**Kick-off: automatic turret forklift for public storehouses**

A state procurement agency is tendering a framework for its medical and emergency stores, which can't staff their night shifts. They need a laser-guided turret forklift: it runs by itself in narrow aisles and serves the racks on both sides without turning the truck. A trained person must also be able to step on and drive it. Nobody needs to work at height. Plan for 150 trucks a year.

What it must do:
- Carry 1,000 kg at a 600 mm load centre.
- Handle 800 × 1,200 mm EUR pallets, entered from the 800 side: pick them up from the loading hall's floor and store them 1,200 deep on beams 0.2 to 4.5 m high.
- Work in existing aisles: guide rails 100 mm high and 1,650 mm apart, with the stored pallets' faces flush with the rails. The forks must change sides inside the aisle with a pallet on.
- Pass doors 3.3 m high. In the loading hall it must raise a pallet 1.7 m without growing taller.
- Travel at 6 km/h, and raise the rated load to the top beam within 25 s.
- Work four hours between charges, at 15 pallet moves an hour with a 60 m run each. The stores have 48 V chargers of 160 A.
- Weigh no more than 5.6 t unladen, for the floors.

Floors are flat, dry concrete without ramps.

Standards: ISO 3691-4 for driverless trucks and ISO 6055 for the overhead guard. The stores' spare forks fit ISO 2328 class II B, 407 mm high. Their own fitters do repairs, so chains, forks and bearings should follow published standards.

The tender will be won near €110,000 a truck, so aim for a factory cost under €70,000.

We cut, fold, machine, weld, paint and assemble in house. Regular suppliers cover castings, forgings, mouldings, extrusions, rolled sections, gears, heat treatment, hydraulics, drives and electronics.

**Design reasoning**

**Turning a pallet in 1,650 mm**

The aisle decides the head, so I start there. I carry the forks on a pivot at the end of a boom, and the boom travels across the truck. The load's face lies 175 mm from the pivot: 125 to the fork plate and 50 of fork shank. With 660 mm of travel each way, that face reaches 835 mm from the aisle's middle. The stored pallets' line is at 825.

For the change of sides, the pallet's far corner lies √(1,375² + 400²) = 1,432 mm from the pivot. With the boom at its far end the corner comes to 772 mm, which leaves 53. After that, boom and pivot must move together. I put the pivot at x = 1,745, so a pallet on the floor clears the front guide rollers by 25 mm.

With the load in the rack, 9.81 kN at 775 mm tries to tip the boom sideways with 7.6 kN m. A single rack would leave this to the weight rollers, which stand only 112 mm apart: 68 kN on a roller with a static rating of 35. So I use an upper and a lower rack, with both pinions keyed to one upright 60 mm shaft. They stand 540 mm apart, and each tooth takes 14 kN from the load. At module 4 and 36 mm face that is about 290 MPa at the root, so pinions and racks are 42CrMo4, to be hardened. The forks' weight makes it 15 kN, reversing with the side: hardness and fatigue life must be worked out before release. Eccentric bushes of 1.5 mm throw on the large rollers' stubs set the mesh, and laser-cut plates don't have to be exact.

To move 1.5 t of load, boom and forks at 0.5 m/s² takes 0.75 kN, and I allow 1 kN for friction. A 1 kW servo through 64:1 gives 3.2 × 64 × 0.9 / 0.064 = 2.9 kN, and its absolute encoder suits automatic running.

For the swing, an electric drive would need its own reducer of about 1,000 N m out on the boom. The truck has a pump anyway, so two 50/20 cylinders pull a chain round a 15-tooth sprocket. At 130 bar the one that pulls gives 1,649 mm² × 13 MPa × 61 mm = 1,300 N m. Load and forks have about 820 kg m². Reaching 26°/s in half a second takes 740 N m, and I estimate 250 for the bushes. The pivot is a 60 mm shaft in two bronze bushes 302 mm apart. The load puts 25 kN on each, about 21 MPa on the seated length beside the grease groove.

**Reaching 4.5 m from under a 3.3 m door**

A two-stage mast is cheaper. With my 2,740 mm rails it would lift 1,900 + 1,550 = 3,450 mm. To set a pallet on a 4.5 m beam both rails must grow by about 545, and the closed mast would stand 3.5 m high. So there are three stages. Two short cylinders raise the carriage 1,900 mm through chains before the mast moves, which serves the loading hall. Two more push the middle stage 1,550 mm, and chains lift the inner stage twice as far. Together that is 5,000 mm.

The rails are I-sections, 140 deep. A special rolled section would mean buying mill lots for some 2.5 km a year. I weld them from stock flats in S355 and accept that each must be pressed straight. With the forks forward at full height, the load bends the two rails by 20 kN m, 65 MPa in each. In the rack one rail carries more. I estimate 140 MPa, with 25 mm of sway and 0.7° of roll. To hold it there, a 19 mm plate boxes each fixed rail and 32 mm ties join the middle stage. The welds' fatigue life at 140 MPa has still to be calculated.

All four lift cylinders have 56 mm bores. The free lift raises about 1,865 kg; doubled by the chains, that is 36.6 kN on 4,926 mm², or 74 bar. A long ram stands 1,695 mm out of its barrel and buckles at about 145 kN, against 33 at the relief. The 32 l/min pump draws on a 28 l tank, of which the rams take 12.

**Standing on small wheels, driving for four hours**

Raising the operator's cab would cost mass and money, and nobody works aloft. The platform therefore stays down, beside the motors and under a guard with three steel slats.

I estimate 3.5 t on the near outrigger during a put-away. One wheel rated at 2 t won't do, so each side has two in a bogie that rocks 4.3° and shares the load.

Driving 6 t takes 1.2 kN of rolling drag and 1.8 kN for 0.3 m/s², 530 N m at the 355 mm wheel. The 6.5 kW motor gives 27 × 22 × 0.94 = 560. Steering on the spot needs 0.6 × 20 kN × 35 mm = 420 N m if the drive wheel carries 2 t. The steering motor gives 500. With the rolling drag, the 60 N m brake stops the laden truck at about 1.5 m/s². The load then pulls 1.2 kN m on the pivot, and the swing's reliefs hold 1.4.

A lead battery would double as ballast, but it charges too slowly for breaks. I take 48 V, 300 Ah of lithium iron phosphate, 14.4 kWh, and five flame-cut plates of 140 kg below it. Sixty lifts to the top beam, 21 s each at the pump's 350 A, use 6 kWh, driving 3.7, electronics 1.5 and the head under 1: about 12.

A navigation scanner on the guard reads reflectors. Three safety scanners look 170 mm above the floor. A lowered pallet hides the way ahead from the front one, so the safety controller blocks driving while the carriage's height encoder reads less than 250 mm of lift. The forks' tops are then at 65 + 250 = 315 mm and the pallet's feet 100 lower, at 215, which leaves 45 over the scan. The truck has to find its place before it lowers.

**Plate, pins and the way in for a spanner**

At 150 trucks a year, laser- and flame-cut plate beats patterns and castings for chassis, mast fittings and boom. What must line up is bored after welding: mast feet, pivot seats, shaft seats and motor pilots. The body's covers are 3 mm DC01, folded or rolled where they need it. Pins and axles are turned, most of the loaded ones from 42CrMo4. The hose pulleys, 600 a year, are turned acetal, too few for a mould. Gearbox, motors, cylinders, forks, rollers and nearly all the electronics are bought; the small CAN board for valves and sensors is my own.

Two hoses and a cable climb one side of the mast over triple pulleys, then follow the boom in an energy chain of 85 mm bend radius. The free lift's two hoses climb the other side.

The chassis gets its bogies, drive, ballast, battery and panel first. The nested mast is craned on, pinned at its feet and bolted to its stays. The boom slides into its tracks from the end before the racks go in. Forks, guard and covers come last. For service the battery slides out to the right once both side covers, its plug and two bolts are off, and a window in the boom's tower reaches the servo.

**Against the brief**

- 1,000 kg at 600 mm: drives and cylinders are sized for it, but stability is to be tested. I estimate that the truck tips at 2.7 t; the reliefs let it raise at most 2.1.
- Floor, and beams from 0.2 to 4.5 m: met; the forks pass under a pallet on the floor, and its feet reach 4,965 mm.
- Aisle: met with the mast down, closely; to be tested with it up, for sway. There are 5 mm at each guide roller, 10 mm of spare reach and 53 mm at the turning corner. A truck askew between the rails uses up to 8 at the corner and, at the pallet's front edge, nearly all 10 of the reach.
- 3.3 m door: met, 2,983 mm over the screw heads.
- 1.7 m without growing: met; the hose pulley on the free-lift ram then reaches 2,903 mm, 80 below the mast's top. At the full 1,900 it rises 20 mm above the mast.
- 6 km/h: met, 7 by gearing.
- Running by itself, or driven by a person: scanners, computer, handwheel, throttle and levers are drawn. The control program isn't in the model yet, so both ways are to be tested.
- Top beam in 25 s: 21 by pump flow, to be tested.
- Four hours: to be tested, on the sum above.
- 48 V, 160 A charging: met by the socket's rating, with nothing to spare, and by the fuse; how warm they get is to be tested. For hours on end a fuse should carry only about 80% of its rating, which is 128 A for one of 160, so I fit 160 / 0.8 = 200 A. The cables are 50 mm² with insulation for 90 °C and bear about 240 A.
- 5.6 t: 5.0 estimated, to be weighed.
- ISO 3691-4: to be tested, and with it the block on driving with low forks.
- ISO 6055: to be tested.
- ISO 2328 class II B forks: met; the plate is 407 mm high with 16 mm lips, and the blades' undersides lie 152 below it.
- Standard chains and bearings: met for the chains (LH1244, 16B) and ball bearings (6305, 6012), missed for the mast and track rollers and the slewing bearing, which are trade sizes. Other sizes would mean a new mast, boom and steering, so I ask the agency: will it accept these if its fitters get dimensioned drawings and a stock of spares?
- €70,000: not costed; parts and hours must be priced first. Stock flats, laser-cut plate, the shared pump and the low platform serve it.

My weak spots are these. With the load in the rack, friction at the mast's thrust pads may bring the lifts to 115 and 132 bar, and the reliefs open at 120 and 135. I have to measure that friction; if it is higher, the reliefs must be reset and the 2.1 t reckoned anew. The roll of 0.7° drops the fork tips by about 24 mm at full reach, which the height control must allow for. The outriggers run only 25 mm above the floor, so this truck stays off ramps.

design.py (build123d, millimetres) builds the pieces and their assembly, and ends with product, the parts list, where each made piece names the folder of its shop programs. Part 1 of 6:

FILE: design.py
"""Laser-guided turret forklift, 1 t: stand-on power unit, three-stage mast, traversing boom and swinging forks."""
import math

from build123d import *

# X points forward from the power unit's front, Y across, Z up. Of a pair of copies the first is on the -Y side.

# ---- Stock and standards
T3, T5, T6, T10, T13, T19, T25, T32, T51, T76 = 3.04, 4.76, 6.35, 9.53, 12.7, 19.05, 25.4, 31.75, 50.8, 76.2  # sheet and plate
BEND, TUBE_CORNER = 3, 1.5  # inside radius of all folds; outside radius of box tubes, in walls
PITCH = {3: 0.5, 4: 0.7, 5: 0.8, 6: 1, 8: 1.25, 10: 1.5, 12: 1.75, 16: 2, 20: 2.5}  # ISO 261 coarse
CLEAR = {3: 3.4, 4: 4.5, 5: 5.5, 6: 6.6, 8: 9, 10: 11, 12: 13.5, 16: 17.5, 20: 22}  # ISO 273 medium
SOCKET = {3: 2.5, 4: 3, 5: 4, 6: 5, 8: 6, 10: 8, 12: 10, 16: 14}
CAP_HEAD = {3: 5.5, 4: 7, 5: 8.5, 6: 10, 8: 13, 10: 16, 12: 18, 16: 24}
BUTTON_HEAD, SUNK_HEAD = {4: (7.6, 2.2, 2.5), 6: (10.5, 3.3, 4), 8: (14, 4.4, 5)}, 33.6  # ISO 7380; ISO 10642 M16
HEXAGON = {4: (7, 2.8, 3.2), 5: (8, 3.5, 4.7), 8: (13, 5.3, 6.8), 10: (16, 6.4, 8.4), 12: (18, 7.5, 10.8), 16: (24, 10, 14.8), 20: (30, 12.5, 18)}  # across flats, head, nut
KEYS = {25: (8, 7, 4, 36, 0.3), 35: (10, 8, 5, 45, 0.5), 50: (14, 9, 5.5, 56, 0.5), 60: (18, 11, 7, 80, 0.5)}  # DIN 6885 by shaft: width, height, seat depth, length, chamfer
S355, DC01, C45, CRMO = "structural steel S355", "steel DC01", "steel C45", "alloy steel 42CrMo4"
GREY, BLACK, WHITE, ZINC = "#58585b paint", "#1c1c22 paint", "#f6f6f4 paint", "zinc steel"
AMBER, DARK, CAST = "#dcb672 plastic", "#24242a plastic", "#9a9ca0 paint"

# ---- Chassis
HALF, BODY_HALF = 750, 570  # over the outriggers, over the power unit
FRONT, CROSS, SKIRT_REAR, NOSE, HEEL = 15, -330, -825, 1280, -315  # x of front wall, cross wall, skirt's end, outriggers' ends
CLEARANCE, SILL, DECK, SKIRT_TOP = 25, 50, 130, 320
UNDER, INSIDE = DECK - T19, BODY_HALF - T19
WALL_TOP, BAY_TOP, SIDE_TOP = 1312, 1262, 1350
REAR, REAR_R, REAR_ARC = -950, 1250, 24  # the bowed rear: apex, radius, half angle
REAR_X = REAR + REAR_R
PARTITION = -110  # y of the wall between operator and motors
POST_X, POST = -735, (76.2, 50.8, 6.35)
LOAD_D, LOAD_W, LOAD_X, LOAD_Y, HUB_D, AXLE_D = 150, 110, (965, 1122), 660, 125, 25
WHEEL_BEARING, SIDE_SPACER = (25, 62, 17), 1.9  # 6305
BOGIE_X, BOGIE_REACH = sum(LOAD_X) / 2, (LOAD_X[1] - LOAD_X[0]) / 2  # each pair of load wheels rocks about its middle
ROCKER_R, ROCKER_Y, AXLE_END, TRUNNION, ROCKER_BUSH = 30, LOAD_W / 2 + SIDE_SPACER + 0.05, 20, (40, 30), (34, 12)  # TRUNNION: in the wall, in the bush
BOGIE_SWING = math.degrees(math.asin((UNDER - LOAD_D / 2 - ROCKER_R) / BOGIE_REACH))
TRUNNION_GROOVE = (34, 9, 0.5)  # for the tip of its set screw: diameter, width, lead-in of the land behind it
TRUNNION_SCREWS = [(BOGIE_X - 45, LOAD_D / 2), (BOGIE_X, LOAD_D / 2)]  # of a keeper: in the inner wall, in the trunnion
KNEE_X, SOLE_L = 310, 550  # where the outriggers' undersides level out
SEAT_GRIP, RACE_GRIP, RUBBER_GRIP = 0.02, 0.05, 0.6  # interference: outer rings between shoulders (N7), rollers on their stubs, rubber bushes
CENTRE_HOLE = (5.2, 4.5)  # across, deep
GUIDE_D, GUIDE_W, GUIDE_Y, GUIDE_X, GUIDE_TOP = 100, 40, 770, (1270, -610), UNDER - T19
GUIDE_SCREWS = [(GUIDE_X[1] + dx, z) for dx in (-50, 50) for z in (72, 140)]
FOOT_X, FOOT_Z, FOOT_PIN, FOOT_PLAY = 415, 205, 50, 0.2
STAY_X, STAY_Z, STAY_SCREWS = 227, (890, 1035), [(490, 920), (490, 990)]
DECK_FRONT, BEAM = 560, (76.2, 82.55)
MAST_PORT, VALVE_PORT, LOW_PORT = (420, 1110), (-266, 1080), (490, 400)  # y, z in the front wall
WALL_PORTS = [(-MAST_PORT[0], MAST_PORT[1]), MAST_PORT, VALVE_PORT, LOW_PORT]
OIL_PORT, POWER_PORT, SIGNAL_PORT, PEDAL_PORT = (-55, 1130), (450, 1110), (450, 1192), (-465, 1060)  # y, z in the cross wall
CROSS_PORTS, ROOF_PORTS = [OIL_PORT, POWER_PORT, SIGNAL_PORT], [(-270, 486), (-70, 486)]  # nothing crosses the battery's way out toward -Y
DIVIDER_Y, DIVIDER_PORT, PARTITION_PORT = -10, (-155, 1115), (-880, 150)  # oil lies on the divider's -Y side, electrics on its +Y side
PORT_D, BUSH_HOLE, LEAD_HOLE = 70, 30, 20
MAST_PLUG, PLUG_INSERT, PLUG_SCREW, PLUG_L, POLE_PITCH = (-160, 1035), (50, 34, 12), 36, 85, 9  # x, z in the divider
HATCH = (380, 340, 760)  # half width, bottom, top
HATCH_SCREWS = [(y, z) for y in (-360, 0, 360) for z in (HATCH[1] + 20, HATCH[2] - 20)]
COVER_Y, COVER_FRONT_Z, COVER_REAR_Z = 553, (520, 740, 1090, 1260), (600, 900, 1200)
DASH_SCREWS = [(x, y) for x in (FRONT - T13 / 2, CROSS - T13 / 2) for y in (-480, 0, 480)]
HOOD_SCREWS = [(-450, PARTITION + T13 / 2), (-850, PARTITION + T13 / 2), (CROSS - T13 - T25 / 2, 440), (-830, 440)]
DOOR_ANGLES, DOOR_Z = (0, 10, 20), (488, BAY_TOP - T19 / 2)
VENT_AT, VENT_HOLE, VENT_PITCH, VENT_ROWS = (-335, 1105), 6.5, 10, [(32, 9), (42, 10), (52, 9), (62, 6)]  # three like sectors; rows: from the centre, holes
FAN_AT, FAN, FAN_HUB, FAN_SCREW = (-450, 215), (120, 38, 115.6), 54, 52.5  # side, depth, duct

# ---- Overhead guard
GUARD_Y, GUARD_TOP, GUARD_X, SLAT_X = 544.6, 2270, (-790, -190), (-315, -470, -625)
SLAT, SLAT_SCREWS = (38.1, T25), (-270, 270)  # width, depth; y
GUARD_FOOT, GUARD_SCREWS = 975, [(-92, z) for z in (1005, 1065, 1200, 1260)]

# ---- Power unit
BALLAST_N, BALLAST_BOLTS = 5, [(-164, -505), (-164, 505)]
BATTERY_Z, BATTERY = SILL + T19 + BALLAST_N * T51, (312, 940, 620)
PANEL_Z = 985
ROOF_Z = PANEL_Z - T25  # top of the roof over the battery
PANEL_Y, PANEL_SCREWS = (-3, 465), [(x, y) for x in (CROSS + T25 / 2, FRONT - T13 - T25 / 2) for y in (10, 435)]
UNITS = {  # on the panel: x, y, length, width, height, terminals
    "contactor": (-245, 57, 100, 70, 95, 3), "steering controller": (-255, 162, 130, 132, 60, 5), "navigation computer": (-255, 328, 140, 190, 60, 6),
    "main fuse": (-155, 260, 56, 390, 45, 12), "safety controller": (-75, 225, 100, 150, 70, 17), "converter": (-75, 380, 100, 150, 55, 6)}
INVERTERS = {"pump inverter": (307, 1075, 165, 230, 100, 6), "traction inverter": (127, 1075, 165, 230, 100, 6)}  # behind the cross wall, under the fan: y, z and the same
UNIT_BASE = 8
INVERTER_SCREWS = [(y + u * (deep / 2 - 8), z + v * (wide / 2 - 8)) for y, z, deep, wide, *_ in INVERTERS.values() for u in (-1, 1) for v in (-1, 1)]
BOARD, BOARD_AT, STANDOFF = (100, 130, 1.6), (-75, 80), 10
BOARD_PLUGS = {"supply": (-22, -54), "valves": (41, 32), "sensors": (-41, 32)}
PLUG_TOP = STANDOFF + BOARD[2] + 6  # where a lead enters its plug, above the board's seat
BOARD_HOLES = [(x, y) for x in (-45, 45) for y in (-60, 60)]
DRIVE_X, DRIVE_Y, DRIVE_D, DRIVE_W, DRIVE_Z = -610, 150, 355, 140, 475  # DRIVE_Z: underside of the drive plate
DRIVE_TOP = DRIVE_Z + T25
LAY_Y, SPUR_RATIO, BEVEL_RATIO, CASE_TOP = 120, 4.4, 5, 412
SLEW, REGISTER, MOTOR_PILOT, STEER_PILOT, PILOT_PLAY = (160, 295, 35), 3, 130, 60, 0.04  # the outer ring lies in a register under the drive plate
SLEW_Z, REGISTER_PLAY = DRIVE_Z + REGISTER - SLEW[2], 0.18
SLEW_INNER, SLEW_OUTER, SLEW_N, MOTOR_BOLTS, WHEEL_BOLTS = 92, 135, 8, 160, 55  # bolt circles' radii
STEER_MODULE, STEER_TEETH, STEER_FACE = 3, (21, 105), (414, 437)
STEER_X = DRIVE_X - STEER_MODULE * sum(STEER_TEETH) / 2
PUMP_AT, TANK_AT, TANK = (-478, 425), (-712, 398), (228.6, 203.2, 4.76, 670)  # length, width, wall, height: 28 l
SPIGOT = (25.4, 2, 55)  # suction tube: diameter, wall, length under the tank
SUCTION_X, RETURN_X, DRAIN_AT, BAFFLE_H, DOWN_PIPE_END = -60, 55, (60, 40), 200, 120  # about the tank's middle; heights above its floor
TANK_SCREWS = [(-135, -90), (-135, 0), (15, 122), (100, 122)]
PRESSURE_RISER, CABLE_RISER = (-420, -55), (-800, -40)  # ways through the drive plate
CASTOR_AT, CASTOR_D, CASTOR_W, CASTOR_TRAIL = (-620, -330), 180, 76, 55
CASTOR_BOLTS = (70, 64)
PEDAL_AT = (-440, -440)
LEVER_X, LEVER_Z, LEVER_BEND, LEVER_R = -90, 1280, 65, 30
LEVERS = [(-320, 4, 145), (-266, 11, 170), (-212, 22, 200)]  # y, lean, length above the bend
LEVER_D, LEVER_THREAD, LEVER_SWING, VALVE_Y, VALVE_Z = 11.112, 26, 15, -266, 1205
VALVE_SCREWS = [(VALVE_Y + dy, VALVE_Z + dz) for dy in (-80, 80) for dz in (-35, 35)]
GAUGE_PORTS, GAUGE_Z = [(-55, VALVE_Y - 60), (-55, VALVE_Y + 60)], VALVE_Z - 50  # of the free lift, under the valve
TILLER_AT, DISPLAY_AT, KEY_AT, THROTTLE_AT = (-200, 150), (-150, 400), (-280, -400), (-270, -250)
DASH_STOPS, HOOD_STOP, COWL_STOP, PANEL_HOLE = [(-280, -470), (-45, 460)], (-800, 60), (1235, 860), 22.4  # a stop button on every side; IEC 60947-5-1 holes
CHARGE_AT = (-275, 420)
DASH_BOLTS = [(x, y + side * reach) for (x, y), reach in ((DISPLAY_AT, 100), (CHARGE_AT, 44)) for side in (-1, 1)]
FRONT_SCANNER, CORNER_SCANNER, SCANNER_SCREW = (640, 0, 75), (-885, 565, 75), 55  # they scan 95 above their feet, 170 above the floor: under a lying person's 200
CORNER_TURN, CORNER_PORT = 135, (20, 115)  # a corner scanner sees along its flank and across the rear; its lead's hole along the bumper's flat end, and height
SLAT_Z = GUARD_TOP - 25
NAV_AT, GUARD_LEADS = (GUARD_X[1] - T13 / 2 - 50, 400, SLAT_Z + T10), [(-98, 508), (-122, 508)]
BEACON_AT = (NAV_AT[0], 250, NAV_AT[2])
ENCODERS, WIRE_OUT = [(640, 150, 62), (290, 150, DECK)], (20, 92)  # to the carriage, below the front scan, and to the middle stage; where the wire leaves

# ---- Mast. Rolled I-profiles are welded from flats in a jig with 6 mm fillets, and pressed straight and parallel to 0.2
RAIL_L, WEB, FLANGE_W, NOTCH = 2740, 101.6, 69.85, 180
RAIL_X, RAIL_Y, RAIL_Z = (345, 372, 399), (476, 426, 376), (155, 195, 140)  # outer, middle, inner: rear face, centre, foot
RAIL_DEPTH, STAGGER = WEB + 2 * T19, RAIL_X[1] - RAIL_X[0]
POCKET_X = [x + RAIL_DEPTH / 2 for x in RAIL_X]
RAIL_TOP = [z + RAIL_L for z in RAIL_Z]
RAIL_IN = [y - FLANGE_W / 2 for y in RAIL_Y]
RAIL_OUT = RAIL_Y[0] + FLANGE_W / 2 + T19  # over the plate that boxes each fixed rail
FOOT_Y = RAIL_OUT + T76 + 2
MAST_FACE = RAIL_X[2] + RAIL_DEPTH
STUB_ENDS = (75, 115)  # stub axles from the ends of a web
ROLLER_D, ROLLER_W, ROLLER_EDGE = 101, 25.5, 2  # its face runs 5 from the next web, so that its chamfer clears the fillet by 0.9
ROLLER_BORE, STUB_SHOULDER, STUB_HOLE, PAD_SHIM = 40, 6.8, 25, 0.46
PAD_SEAT = RAIL_Y[0] - RAIL_Y[1] - T13 - T10 - PAD_SHIM - 0.3  # from a web to the shim under its thrust pad, which runs 0.3 from the next web
TIE_X, TIE_H, OUTER_TIES = 150, 170, (240, 2160, RAIL_TOP[0] - T25 - 85)
TIE_Y = RAIL_IN[0] + T13
MIDDLE_TIE_X, MIDDLE_TIES, INNER_TIES, SMALL_TIE_H = 319, (310, 720, 1135, 2208, 2610), (225, 1135, 2208, 2807.5), 145
SPINE_W = 152.4  # the uprights between the ties of the outer and the middle stage
BARREL_D, BORE_D, ROD_D = 70, 56, 45
MAIN_X, MAIN_Y, MAIN_Z, MAIN_L, MAIN_STROKE = 290, TIE_Y + BARREL_D / 2, STAY_Z[1] + T25, 1730, 1550
FREE_X, FREE_Y, FREE_Z, FREE_L, FREE_STROKE = 640, 426, 410, 1250, 950
RAM_TOP, EAR_Z, U_BOLT_Z = 1690, 1515, 2750
LEAF_H, LEAF_W = 18, 32  # leaf chain LH1244 of ISO 4347: depth of its plates, width over its pins
CHAIN_R, SHEAVE_W, SHEAVE_PIN, SHEAVE_GAP = 65, 40, 30, 42.6
MAIN_SHEAVE, FREE_SHEAVE_Z = (305, 2790), 1800
CHAIN_KEEPER = CHAIN_R + LEAF_H / 2 + 8  # an M10 screw above each sheave, 3 over the chain and 10 over the flanges, keeps a slack chain in its groove
PIN_SHIM, PIN_SHIMS = 1, 2  # under a sheave pin's circlip go none to four, as its welded cheeks need
HEAD_Y, HEAD_SCREWS = RAIL_IN[1] + 1, (280, 304, 328, 352)  # the middle stage hangs on these screws, class 10.9 at 105 N m
MAIN_CHAIN_Y = HEAD_Y - SHEAVE_GAP / 2
LUG_REACH, INNER_LUG_Z, CARRIAGE_LUG_Z = 29, 365, 425
PULLEY_D, PULLEY_W, PULLEY_BORE, HOSE_R, HOSE_D, LANE = 165, 52, 20.5, 72, 13, 17
LUG_Y = 536
PULLEY_Y = LUG_Y + T13 + 2 + PULLEY_W / 2
TOP_PULLEY, RAM_PULLEY, LOW_PULLEY = (330, 2477), (565, 1970), (560, 330)
CLAMP, CLAMP_SCREW, MAST_CLAMP_Z, CARRIAGE_CLAMP = (30, 70, 40), 29, 2120, (700, 800)
LAMP_X, LAMP_Y, LAMP_Z, LAMP_ROD, LAMP_R = 190, 575, (2215, 2272), 15.875, 28

# ---- Traverse frame
FRAME_X, FRAME_HALF, FRAME_Z = 715, 756, (320, 900)  # FRAME_Z: between the two tracks
FRAME_FACE, TRACK_X = FRAME_X + RAIL_DEPTH, FRAME_X + RAIL_DEPTH / 2
FRAME_TOP = FRAME_Z[1] + FLANGE_W
TROUGH, TROUGH_Z = (234.95, 88.9, 15.875), 510
TROUGH_X = FRAME_FACE - TROUGH[1]
TROUGH_BACK, TROUGH_FLOOR, LINER_HALF = TROUGH_X + TROUGH[2], TROUGH_Z + TROUGH[2], 345
CHEEK_Y, CHEEK_Z, CARRIAGE_ROLLERS = RAIL_Y[2] - 50 + T13 / 2, (260, RAIL_TOP[2] - 2 * FREE_STROKE), (215, 925)
STOP_SCREWS = [(CHEEK_Y - 37, 200), (CHEEK_Y - 37, 240)]
HOOD_HALF, HOOD_SLOPE = 280, ((645, 1085), (725, FRAME_TOP))
END_SCREWS = [(FRAME_X + T25, z) for z in (370, 530, 690, 850)]
MODULE, PINION_TEETH, MOTOR_TEETH, GEAR_W, BACKLASH = 4, 24, 32, 36, 0.14  # 0.28 of play in each mesh
RACK, RACK_HALF, RACK_X, RACK_SCREW_X, RACK_SCREWS = 38.1, 735, 841, 820, [220 * k for k in range(-3, 4)]
RACK_PIN, RACK_PINS = 12, [(RACK_SCREW_X, -330), (RACK_SCREW_X, 330)]  # they take the reversing 15 kN in shear
RACK_HOLE = 12  # round its M10 screws a rack shifts by 1 each way
BUFFER_H, BUFFER_AT, TROUGH_CLAMP = 20, (822, 400), (817, -385)
CAM, CAM_Z, SWITCH_Y = (50, 44.45), 560, 58  # a cam's length and height; the limit switches
UNIONS, UNION_HOLE, CABLE_PORT = [(-600, 620), (-560, 580)], 14.5, (-640, 560)  # y, z in the trough's back, a spanner's width apart
BULKHEAD, ELBOW, ELBOW_GRIP, ELBOW_DIP = (17, 34), (58, 36), 8, 20  # a union's two ends; where a hose leaves its elbow, across and along the nut

# ---- Boom
TRAVERSE, BOOM_HALF = 660, 95
BOOM_Y, BOOM_IN = TRAVERSE, BOOM_HALF - T13
E_CHAIN, E_CHAIN_BORE, LINK, LOOP_R = (60, 26), (50, 20), 30, 85  # energy chain: outside, inside, pitch, bend radius
LOOP_Y, RUN_LINKS, FOOT_L = BOOM_Y + 15, 33, 30  # the loop's centre; links on the floor; length of an end bracket
RUN_Y, UPPER_RUN = LOOP_Y - RUN_LINKS * LINK, TROUGH_FLOOR + 2 * LOOP_R
LINK_SCREWS = [(side * LANE / 2, 10 - FOOT_L) for side in (-1, 1)]
LINE_PORT, LINE_HOLE = (-50, 672), 44  # y, z where hoses and cable enter the tower
TOWER_X, TOWER_Z = (905, 1135), (245, 1003)
SHAFT_X, SHAFT_D, SHAFT_BEARING, SHAFT_FLOAT = RACK_X + MODULE * PINION_TEETH / 2, 60.325, (60, 95, 18), 2  # 6012; the lower one floats in its seat
BACK_X = 921  # the tower's back, just ahead of the shaft
MOTOR_X, MOTOR_Z = SHAFT_X + MODULE * (PINION_TEETH + MOTOR_TEETH) / 2, 835
SERVO_SCREWS, SERVO_PILOT = (35, 62), 70
SERVICE_WINDOW, SERVICE_SCREWS = (960, 1090, 490, 830), [(x, z) for x in (948, 1102) for z in (480, 600, 720, 830)]  # in the tower's far side
GEAR_Z = (FRAME_Z[0] + 2 + GEAR_W / 2, FRAME_Z[1] - 2 - GEAR_W / 2)
THRUST_Y, LONG_SHOULDER, LOAD_SHOULDER, LOAD_ROLLER_D, LOAD_ROLLER_W, LOAD_ROLLER_Y = 52, 36, 69, 76, 29.5, 56
LOAD_NECK = (46, 16, 28)  # of a load roller's stub beside the shaft: diameter, start and end of the taper to it
THROW, ECCENTRIC, SHANK = 1.5, (40, 62, 10), (30, 30)  # a thrust roller's bush: seat, flange, its height; its stub's shank: diameter, length
LOAD_ROLLER_Z = (TROUGH_Z - LOAD_ROLLER_D / 2 - 1, TROUGH_Z + TROUGH[0] + LOAD_ROLLER_D / 2)
PIVOT_X, PIVOT_D, BUSH_D, ARM_Z, ARM_TOP, LID_Z = 1745, 60, 70, 615, 640.4, 775
BUSH_L, GREASE_GROOVE, END_FLOAT = 25, (5, 1.5), 0.5  # groove: width, depth
FORK_OFFSET = 125  # pivot to the face of the fork plate; the latches' knobs stay 15 from the arm and 12 from the cowl
PLATE_BACK = FORK_OFFSET - T25
SWING_BUFFER = (50, 30)
BEAM_HALF, BEAM_END, BEAM_Z = PLATE_BACK - SWING_BUFFER[1], 1640, 222
BLOCK, BLOCK_Z, BLOCK_SCREW, CROSS_PIN = (101.6, 150, 76.2), (320, 510), 23, 14
COWL_SLOPE = ((1212, 1035), (1335, LID_Z))
COWL_POSTS, BUMPER_AT = (1400, 1560), (1430, 515)
SPROCKET_TEETH, SPROCKET_PITCH, SWING_LINKS, SWING_Z, YOKE_X = 15, 25.4, 19, 680, 1425  # chain 16B
SWING_R = SPROCKET_PITCH / 2 / math.sin(math.pi / SPROCKET_TEETH)
SWING_TRAVEL, SWING_STROKE, SWING_BORE = SPROCKET_TEETH / 2 * SPROCKET_PITCH, 210, 50
SWING_RESERVE, SWING_ADJUST, NOSE_NUT = (SWING_STROKE - SWING_TRAVEL) / 2, 8, 7  # spare stroke at each end; two nuts shift each barrel so far both ways
SWING_X, SWING_PIN = YOKE_X - NOSE_NUT - SWING_ADJUST, PIVOT_X - SWING_LINKS * SPROCKET_PITCH / 2  # a barrel's shoulder; the chain's end on the rod that is pulled in
HEAD_VALVE_Z, HEAD_BOARD_Z, READER_X, READER_Z = 765, 915, 1650, 754
TOWER_PORTS, FLOOR_PORT_X = (822, 300), 1560  # cable ways

# ---- Fork plate and forks: ISO 2328 class II B, 407 high with 16 mm lips at 20 degrees, the blades' undersides 152 below the plate
FORK_L, FORK_W, FORK_T, FORK_H, FORK_Z, FORK_X = 1220, 125, 50, 610, 15, 186
PLATE_HALF, PLATE_Z, PLATE_H, LIP, LIP_ANGLE = 405, FORK_Z + 152, 407, 16, 20
FORK_TAPER, FORK_TIP, HOOK, HOOK_H, HOOK_DROP, HOOK_L, NOTCH_W, LATCH = 600, 14, 38, 30, 13, 100, 11.113, 12

PIECES, BODIES, COPIES = {}, {"chassis": []}, {}
WAY = {"+Z": Rot(0, 0, 0), "-Z": Rot(180, 0, 0), "+X": Rot(0, 90, 0), "-X": Rot(0, -90, 0), "+Y": Rot(-90, 0, 0), "-Y": Rot(90, 0, 0)}
CUT = Mode.SUBTRACT


# ---- Features, used inside a BuildPart
def outline(plane, *corners):
    """A sketch through corners (u, v), rounded where they are (u, v, radius)."""
    with BuildSketch(plane) as sketch:
        Polygon(*[corner[:2] for corner in corners], align=None)
        for u, v, radius in (corner for corner in corners if len(corner) > 2):
            fillet(sketch.vertices().sort_by_distance((u, v, 0))[0], radius)
    return sketch.sketch


def oblong(u0, u1, v0, v1, radius=0):
    return [(u, v, radius) if radius else (u, v) for u, v in ((u0, v0), (u1, v0), (u1, v1), (u0, v1))]


def mirrored(*half):
    """Corners on the +v side, followed by their mirror images."""
    return [*half, *((u, -v, *radius) for u, v, *radius in reversed(half))]


def plate(plane, thickness, *corners, mode=Mode.ADD):
    """An outline, extruded to both sides of its plane."""
    extrude(outline(plane, *corners), thickness / 2, both=True, mode=mode)


def box_tube(plane, length, u0, u1, v0, v1, wall):
    """Rolled hollow section, to both sides of its plane."""
    plate(plane, length, *oblong(u0, u1, v0, v1, TUBE_CORNER * wall))
    plate(plane, length, *oblong(u0 + wall, u1 - wall, v0 + wall, v1 - wall, (TUBE_CORNER - 1) * wall), mode=CUT)


def turned(*corners, mode=Mode.ADD):
    """A half section (radius, z), revolved about Z."""
    revolve(outline(Plane.XZ, *corners), Axis.Z, mode=mode)


def block(x0, x1, y0, y1, z0, z1, mode=Mode.ADD):
    with Locations((x0, y0, z0)):
        Box(x1 - x0, y1 - y0, z1 - z0, align=Align.MIN, mode=mode)


def point(axis, along, u, v):
    return {"X": (along, u, v), "Y": (u, along, v), "Z": (u, v, along)}[axis]


def rounds(d, axis, start, end, centres=((0, 0),), mode=Mode.ADD):
    """Cylinders along an axis; centres are in the two other coordinates."""
    with Locations(*[Pos(point(axis, (start + end) / 2, u, v)) * WAY["+" + axis] for u, v in centres]):
        Cylinder(d / 2, abs(end - start), mode=mode)


def holes(d, axis, centres=((0, 0),), start=-3000, end=3000):
    rounds(d, axis, start, end, centres, CUT)


def tapped(d, axis, face, depth, centres=((0, 0),)):
    """Blind threads from a face, with the core drilled three pitches deeper; depth is signed."""
    holes(d, axis, centres, face, face + depth)
    holes(round(d - PITCH[d], 1), axis, centres, face, face + depth + math.copysign(3 * PITCH[d], depth))


def circle(radius, count, start=0, centre=(0, 0)):
    turns = [math.radians(start + 360 * k / count) for k in range(count)]
    return [(centre[0] + radius * math.cos(a), centre[1] + radius * math.sin(a)) for a in turns]


def corners_of(du, dv, centre=(0, 0)):
    return [(centre[0] + u, centre[1] + v) for u in (-du, du) for v in (-dv, dv)]


def both(centres):
    """Points (y, z) on the +Y side and their mirror images."""
    return [(side * y, z) for side in (-1, 1) for y, z in centres]


def foot_screws(x=0, y=0):
    """The two screws of a scanner, encoder or beacon."""
    return [(x, y - SCANNER_SCREW), (x, y + SCANNER_SCREW)]


def prism(across_flats, z0, z1, mode=Mode.ADD):
    with BuildSketch(Plane.XY.offset(z0)) as hexagon:
        RegularPolygon(across_flats / 2, 6, major_radius=False)
    extrude(hexagon.sketch, z1 - z0, mode=mode)


def in_seat(size, z, turn=0):
    """The floor of a key's seat, on the +X side of a shaft along Z or turned about it."""
    return Rot(0, 0, turn) * Pos(size / 2 - KEYS[size][2], 0, z) * WAY["+X"]


def key_seat(size, z, turn=0):
    with BuildSketch(Plane(in_seat(size, z, turn))) as slot:
        SlotOverall(KEYS[size][3], KEYS[size][0])
    extrude(slot.sketch, 10, mode=CUT)


def keyway_top(size):
    return size / 2 + KEYS[size][1] - KEYS[size][2] + 0.3


def keyway(size, side=1):
    block(*sorted((0, side * keyway_top(size))), -KEYS[size][0] / 2, KEYS[size][0] / 2, -1000, 1000, CUT)


def gear_outline(module, teeth):
    """Involute teeth of 20 degrees, the first on +X."""
    pitch, pressure = module * teeth / 2, math.radians(20)
    base, tip = pitch * math.cos(pressure), pitch + module
    start = max(base, pitch - 0.8 * module)

    def flank(radius, side, tooth):
        roll = math.acos(min(base / radius, 1))
        half = (math.pi / 2 - BACKLASH / module) / teeth + math.tan(pressure) - pressure - math.tan(roll) + roll
        return circle(radius, 1, math.degrees(2 * math.pi * tooth / teeth + side * half))[0]

    def root(depth, across, side, tooth):
        """On the fillet that the hob leaves, in modules below the pitch circle and from the gap's middle."""
        radius = pitch - depth * module
        return circle(radius, 1, math.degrees((2 * tooth + side) * math.pi / teeth - side * across * module / radius))[0]

    edges = []
    for k in range(teeth):
        for side in (-1, 1):
            edges.append(Edge.make_three_point_arc(*[flank(r, side, k) for r in (start, (2 * start + tip) / 3, tip)]))
            edges.append(Edge.make_three_point_arc(flank(start, side, k), root(1.06, 0.47, side, k), root(1.25, 0.19, side, k)))
        edges += [Edge.make_line(flank(tip, -1, k), flank(tip, 1, k)), Edge.make_line(root(1.25, 0.19, 1, k), root(1.25, 0.19, -1, k + 1))]
    return Face(Wire(edges))


def threads(d, axis, start, end, centres=((0, 0),), male=False, pitch=None):
    """The threads of a bought part."""
    return [{"male": male, "d": d, "pitch": pitch or PITCH[d], "from": point(axis, start, *c), "to": point(axis, end, *c)} for c in centres]


def made(material=S355, finish=GREY):
    def listed(make):
        make.entry = {"folder": make.__name__[5:], "material": material, "finish": finish}
        return make
    return listed


def bought(name, finish, grams, material="steel", **more):
    def listed(make):
        make.entry = {"bought": name, "finish": finish, "grams": grams, "material": material, **more}
        return make
    return listed


# ---- Standard parts
def make_screw(standard, d, length):
    with BuildPart() as screw:
        turned((0, -length), (d / 2 - 0.4, -length), (d / 2, 0.4 - length), (d / 2, 0), (0, 0))
        if standard == "ISO4762":
            turned((0, 0), (CAP_HEAD[d] / 2, 0), (CAP_HEAD[d] / 2, d, d / 10), (0, d))
            prism(SOCKET[d], 0.45 * d, d, CUT)
        elif standard == "ISO7380":
            across, high, socket = BUTTON_HEAD[d]
            turned((0, 0), (across / 2, 0), (across / 2, high, 0.8 * high), (0, high))
            prism(socket, 0.4 * high, high, CUT)
        elif standard == "ISO10642":
            turned((0, 0), (SUNK_HEAD / 2, 0), (d / 2, (d - SUNK_HEAD) / 2), (0, (d - SUNK_HEAD) / 2))
            prism(10, -5.3, 0, CUT)
        elif standard == "ISO4017":
            prism(HEXAGON[d][0], 0, HEXAGON[d][1])
        elif standard == "ISO4026":
            prism(d / 2, -0.39 * length, 0, CUT)
    return screw.part


def make_nut(d):
    with BuildPart() as nut:
        prism(HEXAGON[d][0], 0, HEXAGON[d][2])
        holes(d, "Z")
    return nut.part


def bearing_ring(bore, outside, width, outer, race=None, edge=0.6):
    race, ridge = race or (2 * bore + outside) / 6, width / 6
    split = race + 0.05 * outer
    track = [(split, 0), (split, width / 2 - ridge), (split + ridge, width / 2), (split, width / 2 + ridge), (split, width)]
    rim, inward = (outside / 2, -edge) if outer else (bore / 2, edge)
    with BuildPart() as ring:
        turned(*track, (rim + inward, width), (rim, width - edge), (rim, edge), (rim + inward, 0))
    return ring.part


def parallel_key(size):
    wide, high, _, length, edge = KEYS[size]
    with BuildPart() as key:
        with BuildSketch():
            SlotOverall(length, wide)
        extrude(amount=high)
        chamfer(key.faces().sort_by(Axis.Z)[0].edges() + key.faces().sort_by(Axis.Z)[-1].edges(), edge)
    return key.part


@bought("parallel key DIN6885 A 8 x 7 x 36, steel C45", "bright steel", 15, C45)
def make_steering_key():
    return parallel_key(25)


@bought("parallel key DIN6885 A 10 x 8 x 45, steel C45", "bright steel", 27, C45)
def make_servo_key():
    return parallel_key(35)


@bought("parallel key DIN6885 A 18 x 11 x 80, steel C45", "bright steel", 118, C45)
def make_traverse_key():
    return parallel_key(60)


@bought("parallel key DIN6885 A 14 x 9 x 56, steel C45", "bright steel", 52, C45)
def make_pivot_key():
    return parallel_key(50)


@bought("countersunk socket screw M16 x 40, ISO 10642, class 8.8", ZINC, 80, threads=threads(16, "Z", -9, -40, male=True))
def make_guard_screw():
    return make_screw("ISO10642", 16, 40)


def spring_pin(d, length):
    with BuildPart() as pin:
        turned(*mirrored((0.3 * d, length / 2), (d / 2 - 0.7, length / 2), (d / 2, length / 2 - 3)))
    return pin.part


@bought("straight cone-head lubricator M6 x 1 for a grease gun", ZINC, 3.1, threads=threads(6, "Z", -5.5, 0, male=True))
def make_grease_nipple():
    with BuildPart() as nipple:
        turned((1.25, -5.5), (2.4, -5.5), (3, -4.9), (3, 3), (2.45, 4.4), (2.45, 5.8), (3.25, 6.8), (3.25, 7.9), (1.6, 10.5), (0, 10.5), (0, 3), (1.25, 3))
        prism(7, 0, 3)
    return nipple.part


@bought("rubber buffer 30 x 20 M8, one stud 12 mm", "black rubber", 35, "rubber", threads=threads(8, "Z", 0, -12, male=True))
def make_buffer():
    with BuildPart() as buffer:
        turned((0, -12), (4, -12), (4, 0), (15, 0), (15, BUFFER_H, 2), (0, BUFFER_H))
    return buffer.part


@bought("polyurethane buffer 50 x 30 M10, one stud 12 mm, 100 J", "black rubber", 110, "polyurethane", threads=threads(10, "Z", 0, -12, male=True))
def make_swing_buffer():
    """The swinging rated load, 80 J, squeezes it by 9; a latch then comes 5 nearer to the arm."""
    d, high = SWING_BUFFER
    with BuildPart() as buffer:
        turned((0, -12), (5, -12), (5, 0), (d / 2, 0), (d / 2, high, 3), (0, high))
    return buffer.part


SWITCH_L = 85
SWITCH_X = FRAME_FACE + SWITCH_L + 2.5  # its face passes 2.5 from the cams


@bought("inductive proximity switch M12 x 1, 90 long, senses at 4 mm, 24 V PNP", "nickel", 45, "brass", threads=threads(12, "Z", -3, SWITCH_L, male=True, pitch=1))
def make_limit_switch():
    with BuildPart() as switch:
        turned((0, -5), (4, -5), (4, -3), (6, -3), (6, SWITCH_L, 1), (0, SWITCH_L))
    return switch.part


@bought("thin lock nut M12 x 1, 17 across flats", "nickel", 5, "brass", threads=threads(12, "Z", 0, 4, pitch=1))
def make_switch_nut():
    with BuildPart() as nut:
        prism(17, 0, 4)
        holes(12, "Z")
    return nut.part


@bought("triple hose clamp DIN 3015, 3 x 13 mm, polypropylene", DARK, 70, "PP")
def make_hose_clamp():
    """Stands on z = 0; the lines run along X, gripped by ribs in the bores"""
    with BuildPart() as clamp:
        plate(Plane.XY.offset(CLAMP[0] / 2), CLAMP[0], *oblong(-CLAMP[2] / 2, CLAMP[2] / 2, -CLAMP[1] / 2, CLAMP[1] / 2, 3))
        holes(HOSE_D, "X", [(k * LANE, CLAMP[0] / 2) for k in (-1, 0, 1)])
        holes(CLEAR[6], "Z", [(0, -CLAMP_SCREW), (0, CLAMP_SCREW)])
    return clamp.part


@bought("straight bulkhead union ISO 8434-1 L8, M14 x 1.5, for walls to 16 mm, 315 bar", "yellow zinc steel", 55,
        threads=threads(14, "Z", BULKHEAD[0], 7, male=True, pitch=1.5) + threads(14, "Z", 0, -BULKHEAD[1], male=True, pitch=1.5))
def make_bulkhead_union():
    """In the trough's back, where the mast's hose parts from the boom's."""
    short, long = BULKHEAD
    with BuildPart() as union:
        turned((3, -long), (6.4, -long), (7, 0.6 - long), (7, short - 0.6), (6.4, short), (3, short))
        prism(19, 0, 7)
        holes(6, "Z")
    return union.part


@bought("bulkhead lock nut M14 x 1.5, 19 across flats", "yellow zinc steel", 8, threads=threads(14, "Z", 0, 6, pitch=1.5))
def make_bulkhead_nut():
    with BuildPart() as nut:
        prism(19, 0, 6)
        holes(14, "Z")
    return nut.part


@bought("crimped hose end DN6, swept 90 degrees, 24 degree cone with O-ring, swivel nut M14 x 1.5, 17 across flats, 315 bar", "yellow zinc steel", 60,
        threads=threads(14, "Z", 0, ELBOW_GRIP, pitch=1.5))
def make_hose_elbow():
    """The nut's rim lies on z = 0, the hose leaves along +X."""
    reach, drop = ELBOW
    with BuildPart() as elbow:
        prism(17, 0, 15)
        rounds(17, "X", reach - 30, reach, [(0, drop)])
        for d, mode in ((8, Mode.ADD), (5, CUT)):
            with BuildLine(Plane.XZ):
                FilletPolyline((0, ELBOW_GRIP), (0, drop), (reach, drop), radius=16)
            with BuildSketch(Plane.XY.offset(ELBOW_GRIP)):
                Circle(d / 2)
            sweep(mode=mode)
        holes(14, "Z", start=0, end=ELBOW_GRIP)
    return elbow.part


def end_bracket():
    """Of the energy chain, behind y = 0; the lines are strapped to its tongue."""
    half, inner = E_CHAIN[0] / 2, E_CHAIN_BORE[0] / 2
    block(-half, half, -FOOT_L / 2, 0, 0, E_CHAIN[1])
    block(-inner, inner, -FOOT_L / 2, 0, 0, E_CHAIN[1], CUT)
    block(-half, half, -FOOT_L, 0, 0, (E_CHAIN[1] - E_CHAIN_BORE[1]) / 2)
    holes(CLEAR[4], "Z", LINK_SCREWS)


@bought("energy chain, 20 x 50 inside, bend radius 85, 42 links of 30 with separators and fixed end bracket, spans 900 with 1 kg/m", "#30384a plastic", 620, "PA6-GF30")
def make_energy_chain():
    """Its loop rolls along the trough at half the boom's speed, and 660 at most span free."""
    (wide, high), run, bent = E_CHAIN, RUN_LINKS * LINK, round(math.pi * LOOP_R / LINK)
    links = [Pos(0, (k + 0.5) * LINK, high / 2) for k in range(RUN_LINKS)]
    links += [Pos(0, run, high / 2 + LOOP_R) * Rot(180 * (k + 0.5) / bent, 0, 0) * Pos(0, 0, -LOOP_R) for k in range(bent)]
    with BuildPart() as chain:
        with BuildLine(Plane.YZ):
            Line((0, high / 2), (run, high / 2))
            ThreePointArc((run, high / 2), (run + LOOP_R, high / 2 + LOOP_R), (run, high / 2 + 2 * LOOP_R))
        with BuildSketch(Plane.XZ), Locations((0, high / 2)):
            Rectangle(*E_CHAIN)
            Rectangle(*E_CHAIN_BORE, mode=CUT)
        sweep()
        with Locations(*links):
            Box(E_CHAIN_BORE[0], LINK / 2, 2 * high, mode=CUT)  # between the cross bars
            with GridLocations(wide, 0, 2, 1):
                Box(3, 3, 2 * high, mode=CUT)  # where two side plates lap
        end_bracket()
    return chain.part


@bought("moving end bracket with strain relief, for energy chain 20 x 50", "#30384a plastic", 20, "PA6-GF30")
def make_chain_bracket():
    with BuildPart() as bracket:
        end_bracket()
    return bracket.part


# ---- Chassis weldment
def outrigger_wall(nose):
    """The bogie's trunnion lies in a hole drilled in line after welding, with a set screw from below."""
    plate(Plane.XZ, T19, (HEEL, SILL), (KNEE_X, CLEARANCE), (nose, CLEARANCE), (nose, UNDER), (HEEL, UNDER))
    holes(TRUNNION[0], "Y", [(BOGIE_X, LOAD_D / 2)])
    holes(8, "Z", [(BOGIE_X, 0)], 0, LOAD_D / 2)


@made()
def make_outer_wall():
    with BuildPart() as wall:
        outrigger_wall(GUIDE_X[0] - 60)
    return wall.part


@made()
def make_inner_wall():
    with BuildPart() as wall:
        outrigger_wall(NOSE)
        holes(8, "Y", TRUNNION_SCREWS[:1])
    return wall.part


@made()
def make_outrigger_top():
    x, ear = GUIDE_X[0], 42
    with BuildPart() as top:
        plate(Plane.XY, T19, (HEEL, BODY_HALF), (NOSE, BODY_HALF), (NOSE, 680, 60), (x + ear, 735, 40), (x + ear, GUIDE_Y + ear, 40),
              (x - 30, GUIDE_Y + ear, 40), (x - 90, HALF, 60), (HEEL, HALF))
        plate(Plane.XY, T19, *oblong(LOAD_X[0] - 78, LOAD_X[1] + 78, LOAD_Y - 62, LOAD_Y + 62, 12), mode=CUT)
    return top.part


@made()
def make_outrigger_end():
    """Closes an outrigger at its heel."""
    with BuildPart() as end:
        block(0, T13, BODY_HALF + T19 - LOAD_Y, HALF - T19 - LOAD_Y, SILL + 2, UNDER)
    return end.part


@made()
def make_outrigger_sole():
    """Two close each outrigger to a box from the power unit to the wheels: 100 MPa with the load in the rack."""
    with BuildPart() as sole:
        block(0, SOLE_L, BODY_HALF + T19 - LOAD_Y, HALF - T19 - LOAD_Y, 0, T25)
    return sole.part


@made()
def make_outrigger_nose():
    with BuildPart() as nose:
        block(-T19, 0, -55, 55, SILL, UNDER)
    return nose.part


@made()
def make_roller_pad():
    with BuildPart() as pad:
        rounds(70, "Z", 0, T19)
        holes(16, "Z")
    return pad.part


@made()
def make_front_beam():
    with BuildPart() as beam:
        box_tube(Plane.XZ, 2 * BODY_HALF, NOSE - BEAM[0], NOSE, DECK - BEAM[1], DECK, T6)
    return beam.part


@made()
def make_belly_plate():
    with BuildPart() as belly:
        block(DECK_FRONT, NOSE - 40, -BODY_HALF, BODY_HALF, DECK - BEAM[1] - T6, DECK - BEAM[1])
    return belly.part


@made()
def make_deck():
    with BuildPart() as deck:
        block(FRONT, DECK_FRONT, -BODY_HALF, BODY_HALF, UNDER, DECK)
        holes(6, "Z", foot_screws(*ENCODERS[1][:2]))
    return deck.part


@made()
def make_deck_rib():
    with BuildPart() as rib:
        block(-T25, 0, -BODY_HALF, BODY_HALF, 35, UNDER)
    return rib.part


@made()
def make_skirt():
    with BuildPart() as skirt:
        plate(Plane.XZ, T19, *oblong(SKIRT_REAR, FRONT, SILL, SKIRT_TOP))
        holes(12, "Y", GUIDE_SCREWS)
    return skirt.part


def bowed(outer, thickness, first, last, flats):
    """A strip in plan about the rear's centre, from angle to angle, with the straight ends that the rolls leave."""
    def spot(radius, angle, run=0):
        a = math.radians(angle)
        return REAR_X - radius * math.cos(a) + run * math.sin(a), radius * math.sin(a) + run * math.cos(a)

    inner = outer - thickness
    with BuildSketch() as strip:
        with BuildLine():
            for radius in (outer, inner):
                ThreePointArc(spot(radius, first), spot(radius, (first + last) / 2), spot(radius, last))
            for angle, run in ((first, -flats[0]), (last, flats[1])):
                Polyline(spot(outer, angle), spot(outer, angle, run), spot(inner, angle, run), spot(inner, angle))
        make_face()
    return strip.sketch


def rear_flat():
    return (INSIDE - REAR_R * math.sin(math.radians(REAR_ARC))) / math.cos(math.radians(REAR_ARC))


def radial(angle, z, radius=REAR_R):
    """A place on the rear's bow, with its z pointing outward."""
    return Pos(REAR_X, 0, z) * Rot(0, 0, -angle) * Pos(-radius, 0, 0) * WAY["-X"]


def on_flat(side, run, z):
    """A place on one of the bumper's straight ends, with its z pointing outward."""
    return radial(side * REAR_ARC, z) * Pos(0, side * run)


def corner_scanner(side):
    x, y, z = CORNER_SCANNER
    return Pos(x, side * y, z) * Rot(0, 0, side * CORNER_TURN)


def door_threads(z):
    with Locations(*[radial(angle, z, REAR_R - T3) for angle in DOOR_ANGLES]):
        Cylinder(3, 32, mode=CUT)
        Cylinder(2.5, 38, mode=CUT)


def within_bow(radius):
    rounds(2 * radius, "Z", -2000, 2000, [(REAR_X, 0)], Mode.INTERSECT)


@made()
def make_bumper():
    with BuildPart() as bumper:
        extrude(bowed(REAR_R, T19, -REAR_ARC, REAR_ARC, (rear_flat(), rear_flat())).moved(Pos(0, 0, SILL)), SKIRT_TOP - SILL, dir=(0, 0, 1))
        with Locations(*[on_flat(side, *CORNER_PORT) for side in (-1, 1)]):
            Cylinder(LEAD_HOLE / 2, 3 * T19, mode=CUT)
    return bumper.part


@made(finish=BLACK)
def make_front_wall():
    with BuildPart() as wall:
        plate(Plane.YZ.offset(FRONT - T13 / 2), T13, (-INSIDE, SILL), (INSIDE, SILL), (INSIDE, SKIRT_TOP), (BODY_HALF, SKIRT_TOP),
              (BODY_HALF, WALL_TOP), (-BODY_HALF, WALL_TOP), (-BODY_HALF, SKIRT_TOP), (-INSIDE, SKIRT_TOP))
        plate(Plane.YZ, 100, *oblong(40 - HATCH[0], HATCH[0] - 40, HATCH[1] + 40, HATCH[2] - 40, 30), mode=CUT)
        holes(PORT_D, "X", WALL_PORTS)
        holes(6, "X", HATCH_SCREWS)
        holes(CLEAR[6], "X", both([(COVER_Y, z) for z in COVER_FRONT_Z]))
        holes(CLEAR[8], "X", VALVE_SCREWS)
        tapped(6, "Z", WALL_TOP, -15, DASH_SCREWS[:3])
    return wall.part


@made(finish=BLACK)
def make_cross_wall():
    with BuildPart() as wall:
        plate(Plane.YZ.offset(CROSS - T13 / 2), T13, *oblong(-INSIDE, INSIDE, SILL, WALL_TOP))
        holes(PORT_D, "X", CROSS_PORTS)
        holes(LEAD_HOLE, "X", [PEDAL_PORT])
        holes(6, "X", INVERTER_SCREWS)
        tapped(6, "Z", WALL_TOP, -15, DASH_SCREWS[3:])
    return wall.part


@made(finish=BLACK)
def make_partition():
    low, high = (REAR_X - math.sqrt(r**2 - PARTITION**2) for r in (REAR_R - T19, REAR_R - T3 - 1))
    with BuildPart() as wall:
        plate(Plane.XZ.offset(-PARTITION - T13 / 2), T13, (low, SILL), (CROSS - T13, SILL), (CROSS - T13, BAY_TOP), (high, BAY_TOP),
              (high, SKIRT_TOP + 2), (low, SKIRT_TOP + 2))
        holes(LEAD_HOLE, "Y", [PARTITION_PORT])
        tapped(6, "Z", BAY_TOP, -15, HOOD_SCREWS[:2])
    return wall.part


@made(finish=BLACK)
def make_divider():
    """Seal welded to the roof and both walls; it keeps the valve and its hoses from the electrics."""
    (x, z), (wide, high, _) = MAST_PLUG, PLUG_INSERT
    with BuildPart() as wall:
        plate(Plane.XZ.offset(-DIVIDER_Y), T6, *oblong(CROSS, FRONT - T13, ROOF_Z, WALL_TOP - 1))
        holes(PORT_D, "Y", [DIVIDER_PORT])
        plate(Plane.XZ.offset(-DIVIDER_Y), T6, *oblong(x - wide / 2 - 1, x + wide / 2 + 1, z - high / 2 - 1, z + high / 2 + 1, 3), mode=CUT)
        holes(4, "Y", [(x - PLUG_SCREW, z), (x + PLUG_SCREW, z)])
    return wall.part


@made()
def make_battery_floor():
    with BuildPart() as floor:
        block(CROSS, FRONT - T13, -INSIDE, INSIDE, SILL, SILL + T19)
        holes(16, "Z", BALLAST_BOLTS)
    return floor.part


@made(finish=BLACK)
def make_battery_roof():
    """Lies behind the mast stays and takes their pull, 36 kN at rated load, to the partition."""
    with BuildPart() as roof:
        block(CROSS, FRONT - T13, -GUARD_Y, GUARD_Y, ROOF_Z - T10, ROOF_Z)
        holes(PORT_D, "Z", ROOF_PORTS)
    return roof.part


@made()
def make_operator_floor():
    with BuildPart() as floor:
        block(REAR, CROSS - T13, -INSIDE, PARTITION, SKIRT_TOP - T19, SKIRT_TOP)
        within_bow(REAR_R - T19)
        holes(12, "Z", corners_of(*CASTOR_BOLTS, CASTOR_AT))
        holes(5, "Z", [(PEDAL_AT[0], PEDAL_AT[1] + dy) for dy in (-50, 50)])
    return floor.part


def by_tank(*spots):
    return [(TANK_AT[0] + x, TANK_AT[1] + y) for x, y in spots]


@made()
def make_drive_plate():
    """The register and both motors' pilots are milled in one set-up after welding."""
    post_y = BODY_HALF - POST[1] - 1
    with BuildPart() as base:
        plate(Plane.XY.offset(DRIVE_Z + T25 / 2), T25, (REAR, PARTITION + T13), (CROSS - T13, PARTITION + T13), (CROSS - T13, 544),
              (POST_X + 10, 544), (POST_X + 10, post_y), (REAR, post_y))
        within_bow(REAR_R - T3)
        holes(SLEW[1] + REGISTER_PLAY, "Z", [(DRIVE_X, DRIVE_Y)], DRIVE_Z, DRIVE_Z + REGISTER)
        holes(MOTOR_PILOT, "Z", [(DRIVE_X, DRIVE_Y)])
        holes(STEER_PILOT, "Z", [(STEER_X, DRIVE_Y)])
        holes(131, "Z", [PUMP_AT])
        holes(50, "Z", [*by_tank((SUCTION_X, 0), DRAIN_AT), PRESSURE_RISER, CABLE_RISER])
        holes(CLEAR[10], "Z", circle(SLEW_OUTER, SLEW_N, 22.5, (DRIVE_X, DRIVE_Y)))
        holes(12, "Z", circle(MOTOR_BOLTS, 4, 45, (DRIVE_X, DRIVE_Y)) + corners_of(90, 90, PUMP_AT))
        holes(8, "Z", corners_of(40, 40, (STEER_X, DRIVE_Y)) + by_tank(*TANK_SCREWS))
        door_threads(DOOR_Z[0])
    return base.part


@made()
def make_drive_cheek():
    with BuildPart() as cheek:
        block(POST_X + 10, CROSS - T13, INSIDE - T19, INSIDE, 240, DRIVE_Z)
    return cheek.part

@made(finish=WHITE)
def make_rear_post():
    deep, wide, wall = POST
    with BuildPart() as post:
        box_tube(Plane.XY.offset((SKIRT_TOP + BAY_TOP) / 2), BAY_TOP - SKIRT_TOP, -deep, 0, -wide / 2, wide / 2, wall)
        offset = COVER_Y - BODY_HALF + wide / 2
        holes(6, "X", both([(offset, z) for z in COVER_REAR_Z]), -wall, 0)
    return post.part


@bought("rectangular tube plug 76.2 x 50.8, polyethylene", "white plastic", 25, "LDPE")
def make_post_plug():
    deep, wide, wall = POST
    rib = wall - 0.03
    with BuildPart() as plug:
        plate(Plane.XY.offset(1.5), 3, *oblong(-deep, 0, -wide / 2, wide / 2, TUBE_CORNER * wall))
        plate(Plane.XY.offset(-7.5), 15, *oblong(rib - deep, -rib, rib - wide / 2, wide / 2 - rib, (TUBE_CORNER - 1) * wall))
    return plug.part


@made(finish=BLACK)
def make_door_rail():
    post_x, post_y = POST_X - POST[0], BODY_HALF - POST[1]
    with BuildPart() as rail:
        plate(Plane.XY.offset(DOOR_Z[1]), T19, (REAR, PARTITION + T13), (-885, PARTITION + T13), (-875, 200), (post_x + 40, post_y), (REAR, post_y))
        within_bow(REAR_R - T3)
        holes(6, "Z", HOOD_SCREWS[3:])
        door_threads(DOOR_Z[1])
    return rail.part


@made(finish=BLACK)
def make_hood_ledge():
    with BuildPart() as ledge:
        block(CROSS - T13 - T25, CROSS - T13, 0, 500, BAY_TOP - T25, BAY_TOP)
        holes(6, "Z", HOOD_SCREWS[2:3])
    return ledge.part


@made(finish=BLACK)
def make_panel_ledge():
    with BuildPart() as ledge:
        block(-T25 / 2, T25 / 2, PANEL_Y[0], PANEL_SCREWS[1][1] + 10, -T25, 0)
        holes(8, "Z", [(0, y) for _, y in PANEL_SCREWS[:2]])
    return ledge.part


@made(finish=BLACK)
def make_guard_seat():
    with BuildPart() as seat:
        plate(Plane.XZ, T19, *oblong(CROSS, FRONT - T13, GUARD_FOOT, 1290))
        holes(16, "Y", GUARD_SCREWS)
    return seat.part


@made()
def make_mast_stay():
    with BuildPart() as stay:
        plate(Plane.XZ, T19, (FRONT, 805), (STAY_X - T19, STAY_Z[0]), (STAY_X - T19, 1020), (FRONT, 1020))
    return stay.part


@made(finish=BLACK)
def make_stay_pad():
    with BuildPart() as pad:
        block(-T19, 0, 460, BODY_HALF, -65, 65)
        holes(CLEAR[16], "X", [(y, z - STAY_Z[0] - 65) for y, z in STAY_SCREWS])
    return pad.part


@made()
def make_foot_lug():
    """Both lugs are bored in line after welding, and so are the mast's two bosses."""
    with BuildPart() as lug:
        plate(Plane.XZ, T51, (-65, DECK - FOOT_Z), (85, DECK - FOOT_Z), (85, 55, 10), (40, 95, 10), (-65, 95, 10))
        holes(FOOT_PIN, "Y")
        holes(12, "X", end=0)
    return lug.part


@made(finish=BLACK)
def make_scanner_shelf():
    with BuildPart() as shelf:
        block(-80, 50, -65.3, 65.3, -T10, 0)
        holes(6, "Z", foot_screws())
    return shelf.part


@made()
def make_corner_shelf():
    """Welded round the corner of bumper and skirt."""
    start, end = (tuple(on_flat(1, run, 0).position)[:2] for run in (0, rear_flat()))
    with BuildPart() as shelf:
        plate(Plane.XY, T10, start, (SKIRT_REAR, end[1] - (end[0] - SKIRT_REAR) / math.tan(math.radians(REAR_ARC))), (SKIRT_REAR, BODY_HALF), (-800, BODY_HALF),
              (-872, 648, 15), (-968, 552, 15), (-910, 490, 10))
        holes(6, "Z", [tuple((corner_scanner(1) * Pos(screw)).position)[:2] for screw in foot_screws()])
    return shelf.part


# ---- Load wheels and aisle guide rollers
@made(finish="steel")
def make_wheel_hub():
    rim, seat, half, depth = HUB_D / 2 - 0.05, (WHEEL_BEARING[1] - SEAT_GRIP) / 2, LOAD_W / 2, WHEEL_BEARING[2]
    with BuildPart() as hub:
        turned(*mirrored((rim, half - 1), (rim - 1, half), (seat + 0.5, half), (seat, half - 0.5), (seat, half - depth), (seat - 4, half - depth)))
    return hub.part


# With the load in the rack the near bogie carries 3500 kg, 1750 on each wheel
@bought("heavy-duty NDI polyurethane tread 150 x 110, bonded on a 125 hub, 95 Shore A, 2000 kg", AMBER, 750, "polyurethane")
def make_load_tyre():
    with BuildPart() as tyre:
        turned(*mirrored((HUB_D / 2, LOAD_W / 2), (LOAD_D / 2, LOAD_W / 2, 5)))
    return tyre.part


@bought("ball bearing 6305-2RS, 25 x 62 x 17", "steel", 80)
def make_wheel_bearing_inner():
    return bearing_ring(*WHEEL_BEARING, outer=False)


@bought("ball bearing 6305-2RS, 25 x 62 x 17", "steel", 150)
def make_wheel_bearing_outer():
    return bearing_ring(*WHEEL_BEARING, outer=True)


@made(finish=ZINC)
def make_hub_spacer():
    with BuildPart() as spacer:
        turned(*oblong(25.4 / 2, 31.75 / 2, 0, LOAD_W - 2 * WHEEL_BEARING[2]))
    return spacer.part


@made(finish=ZINC)
def make_side_spacer():
    with BuildPart() as spacer:
        turned(*oblong(25.4 / 2, 18, 0, SIDE_SPACER))
    return spacer.part


@made(CRMO, "steel")
def make_wheel_axle():
    """Its ends are pressed into the two rockers, up to the shoulders."""
    r, tip, end = AXLE_D / 2 - 0.015, (AXLE_END + RACE_GRIP) / 2, ROCKER_Y + T13 - 0.2
    with BuildPart() as axle:
        turned((0, end), *mirrored((tip - 1, end), (tip, end - 1), (tip, ROCKER_Y), (r - 0.5, ROCKER_Y), (r, ROCKER_Y - 0.5)), (CENTRE_HOLE[0] / 2, -end), (0, CENTRE_HOLE[1] - end))
    return axle.part


@made(finish=BLACK)
def make_rocker():
    with BuildPart() as rocker:
        with BuildSketch():
            SlotCenterToCenter(2 * BOGIE_REACH, 2 * ROCKER_R)
        extrude(amount=T13 / 2, both=True)
        holes(AXLE_END, "Z", [(-BOGIE_REACH, 0), (BOGIE_REACH, 0)])
        holes(ROCKER_BUSH[0], "Z")
    return rocker.part


def wrapped_bush(bore, outside, length):
    with BuildPart() as bush:
        turned(*oblong(bore / 2 + 0.02, outside / 2 + 0.03, -length / 2, length / 2))
    return bush.part


@bought("wrapped composite bush 30 x 34 x 12", "bronze", 19)
def make_rocker_bush():
    return wrapped_bush(TRUNNION[1], *ROCKER_BUSH)
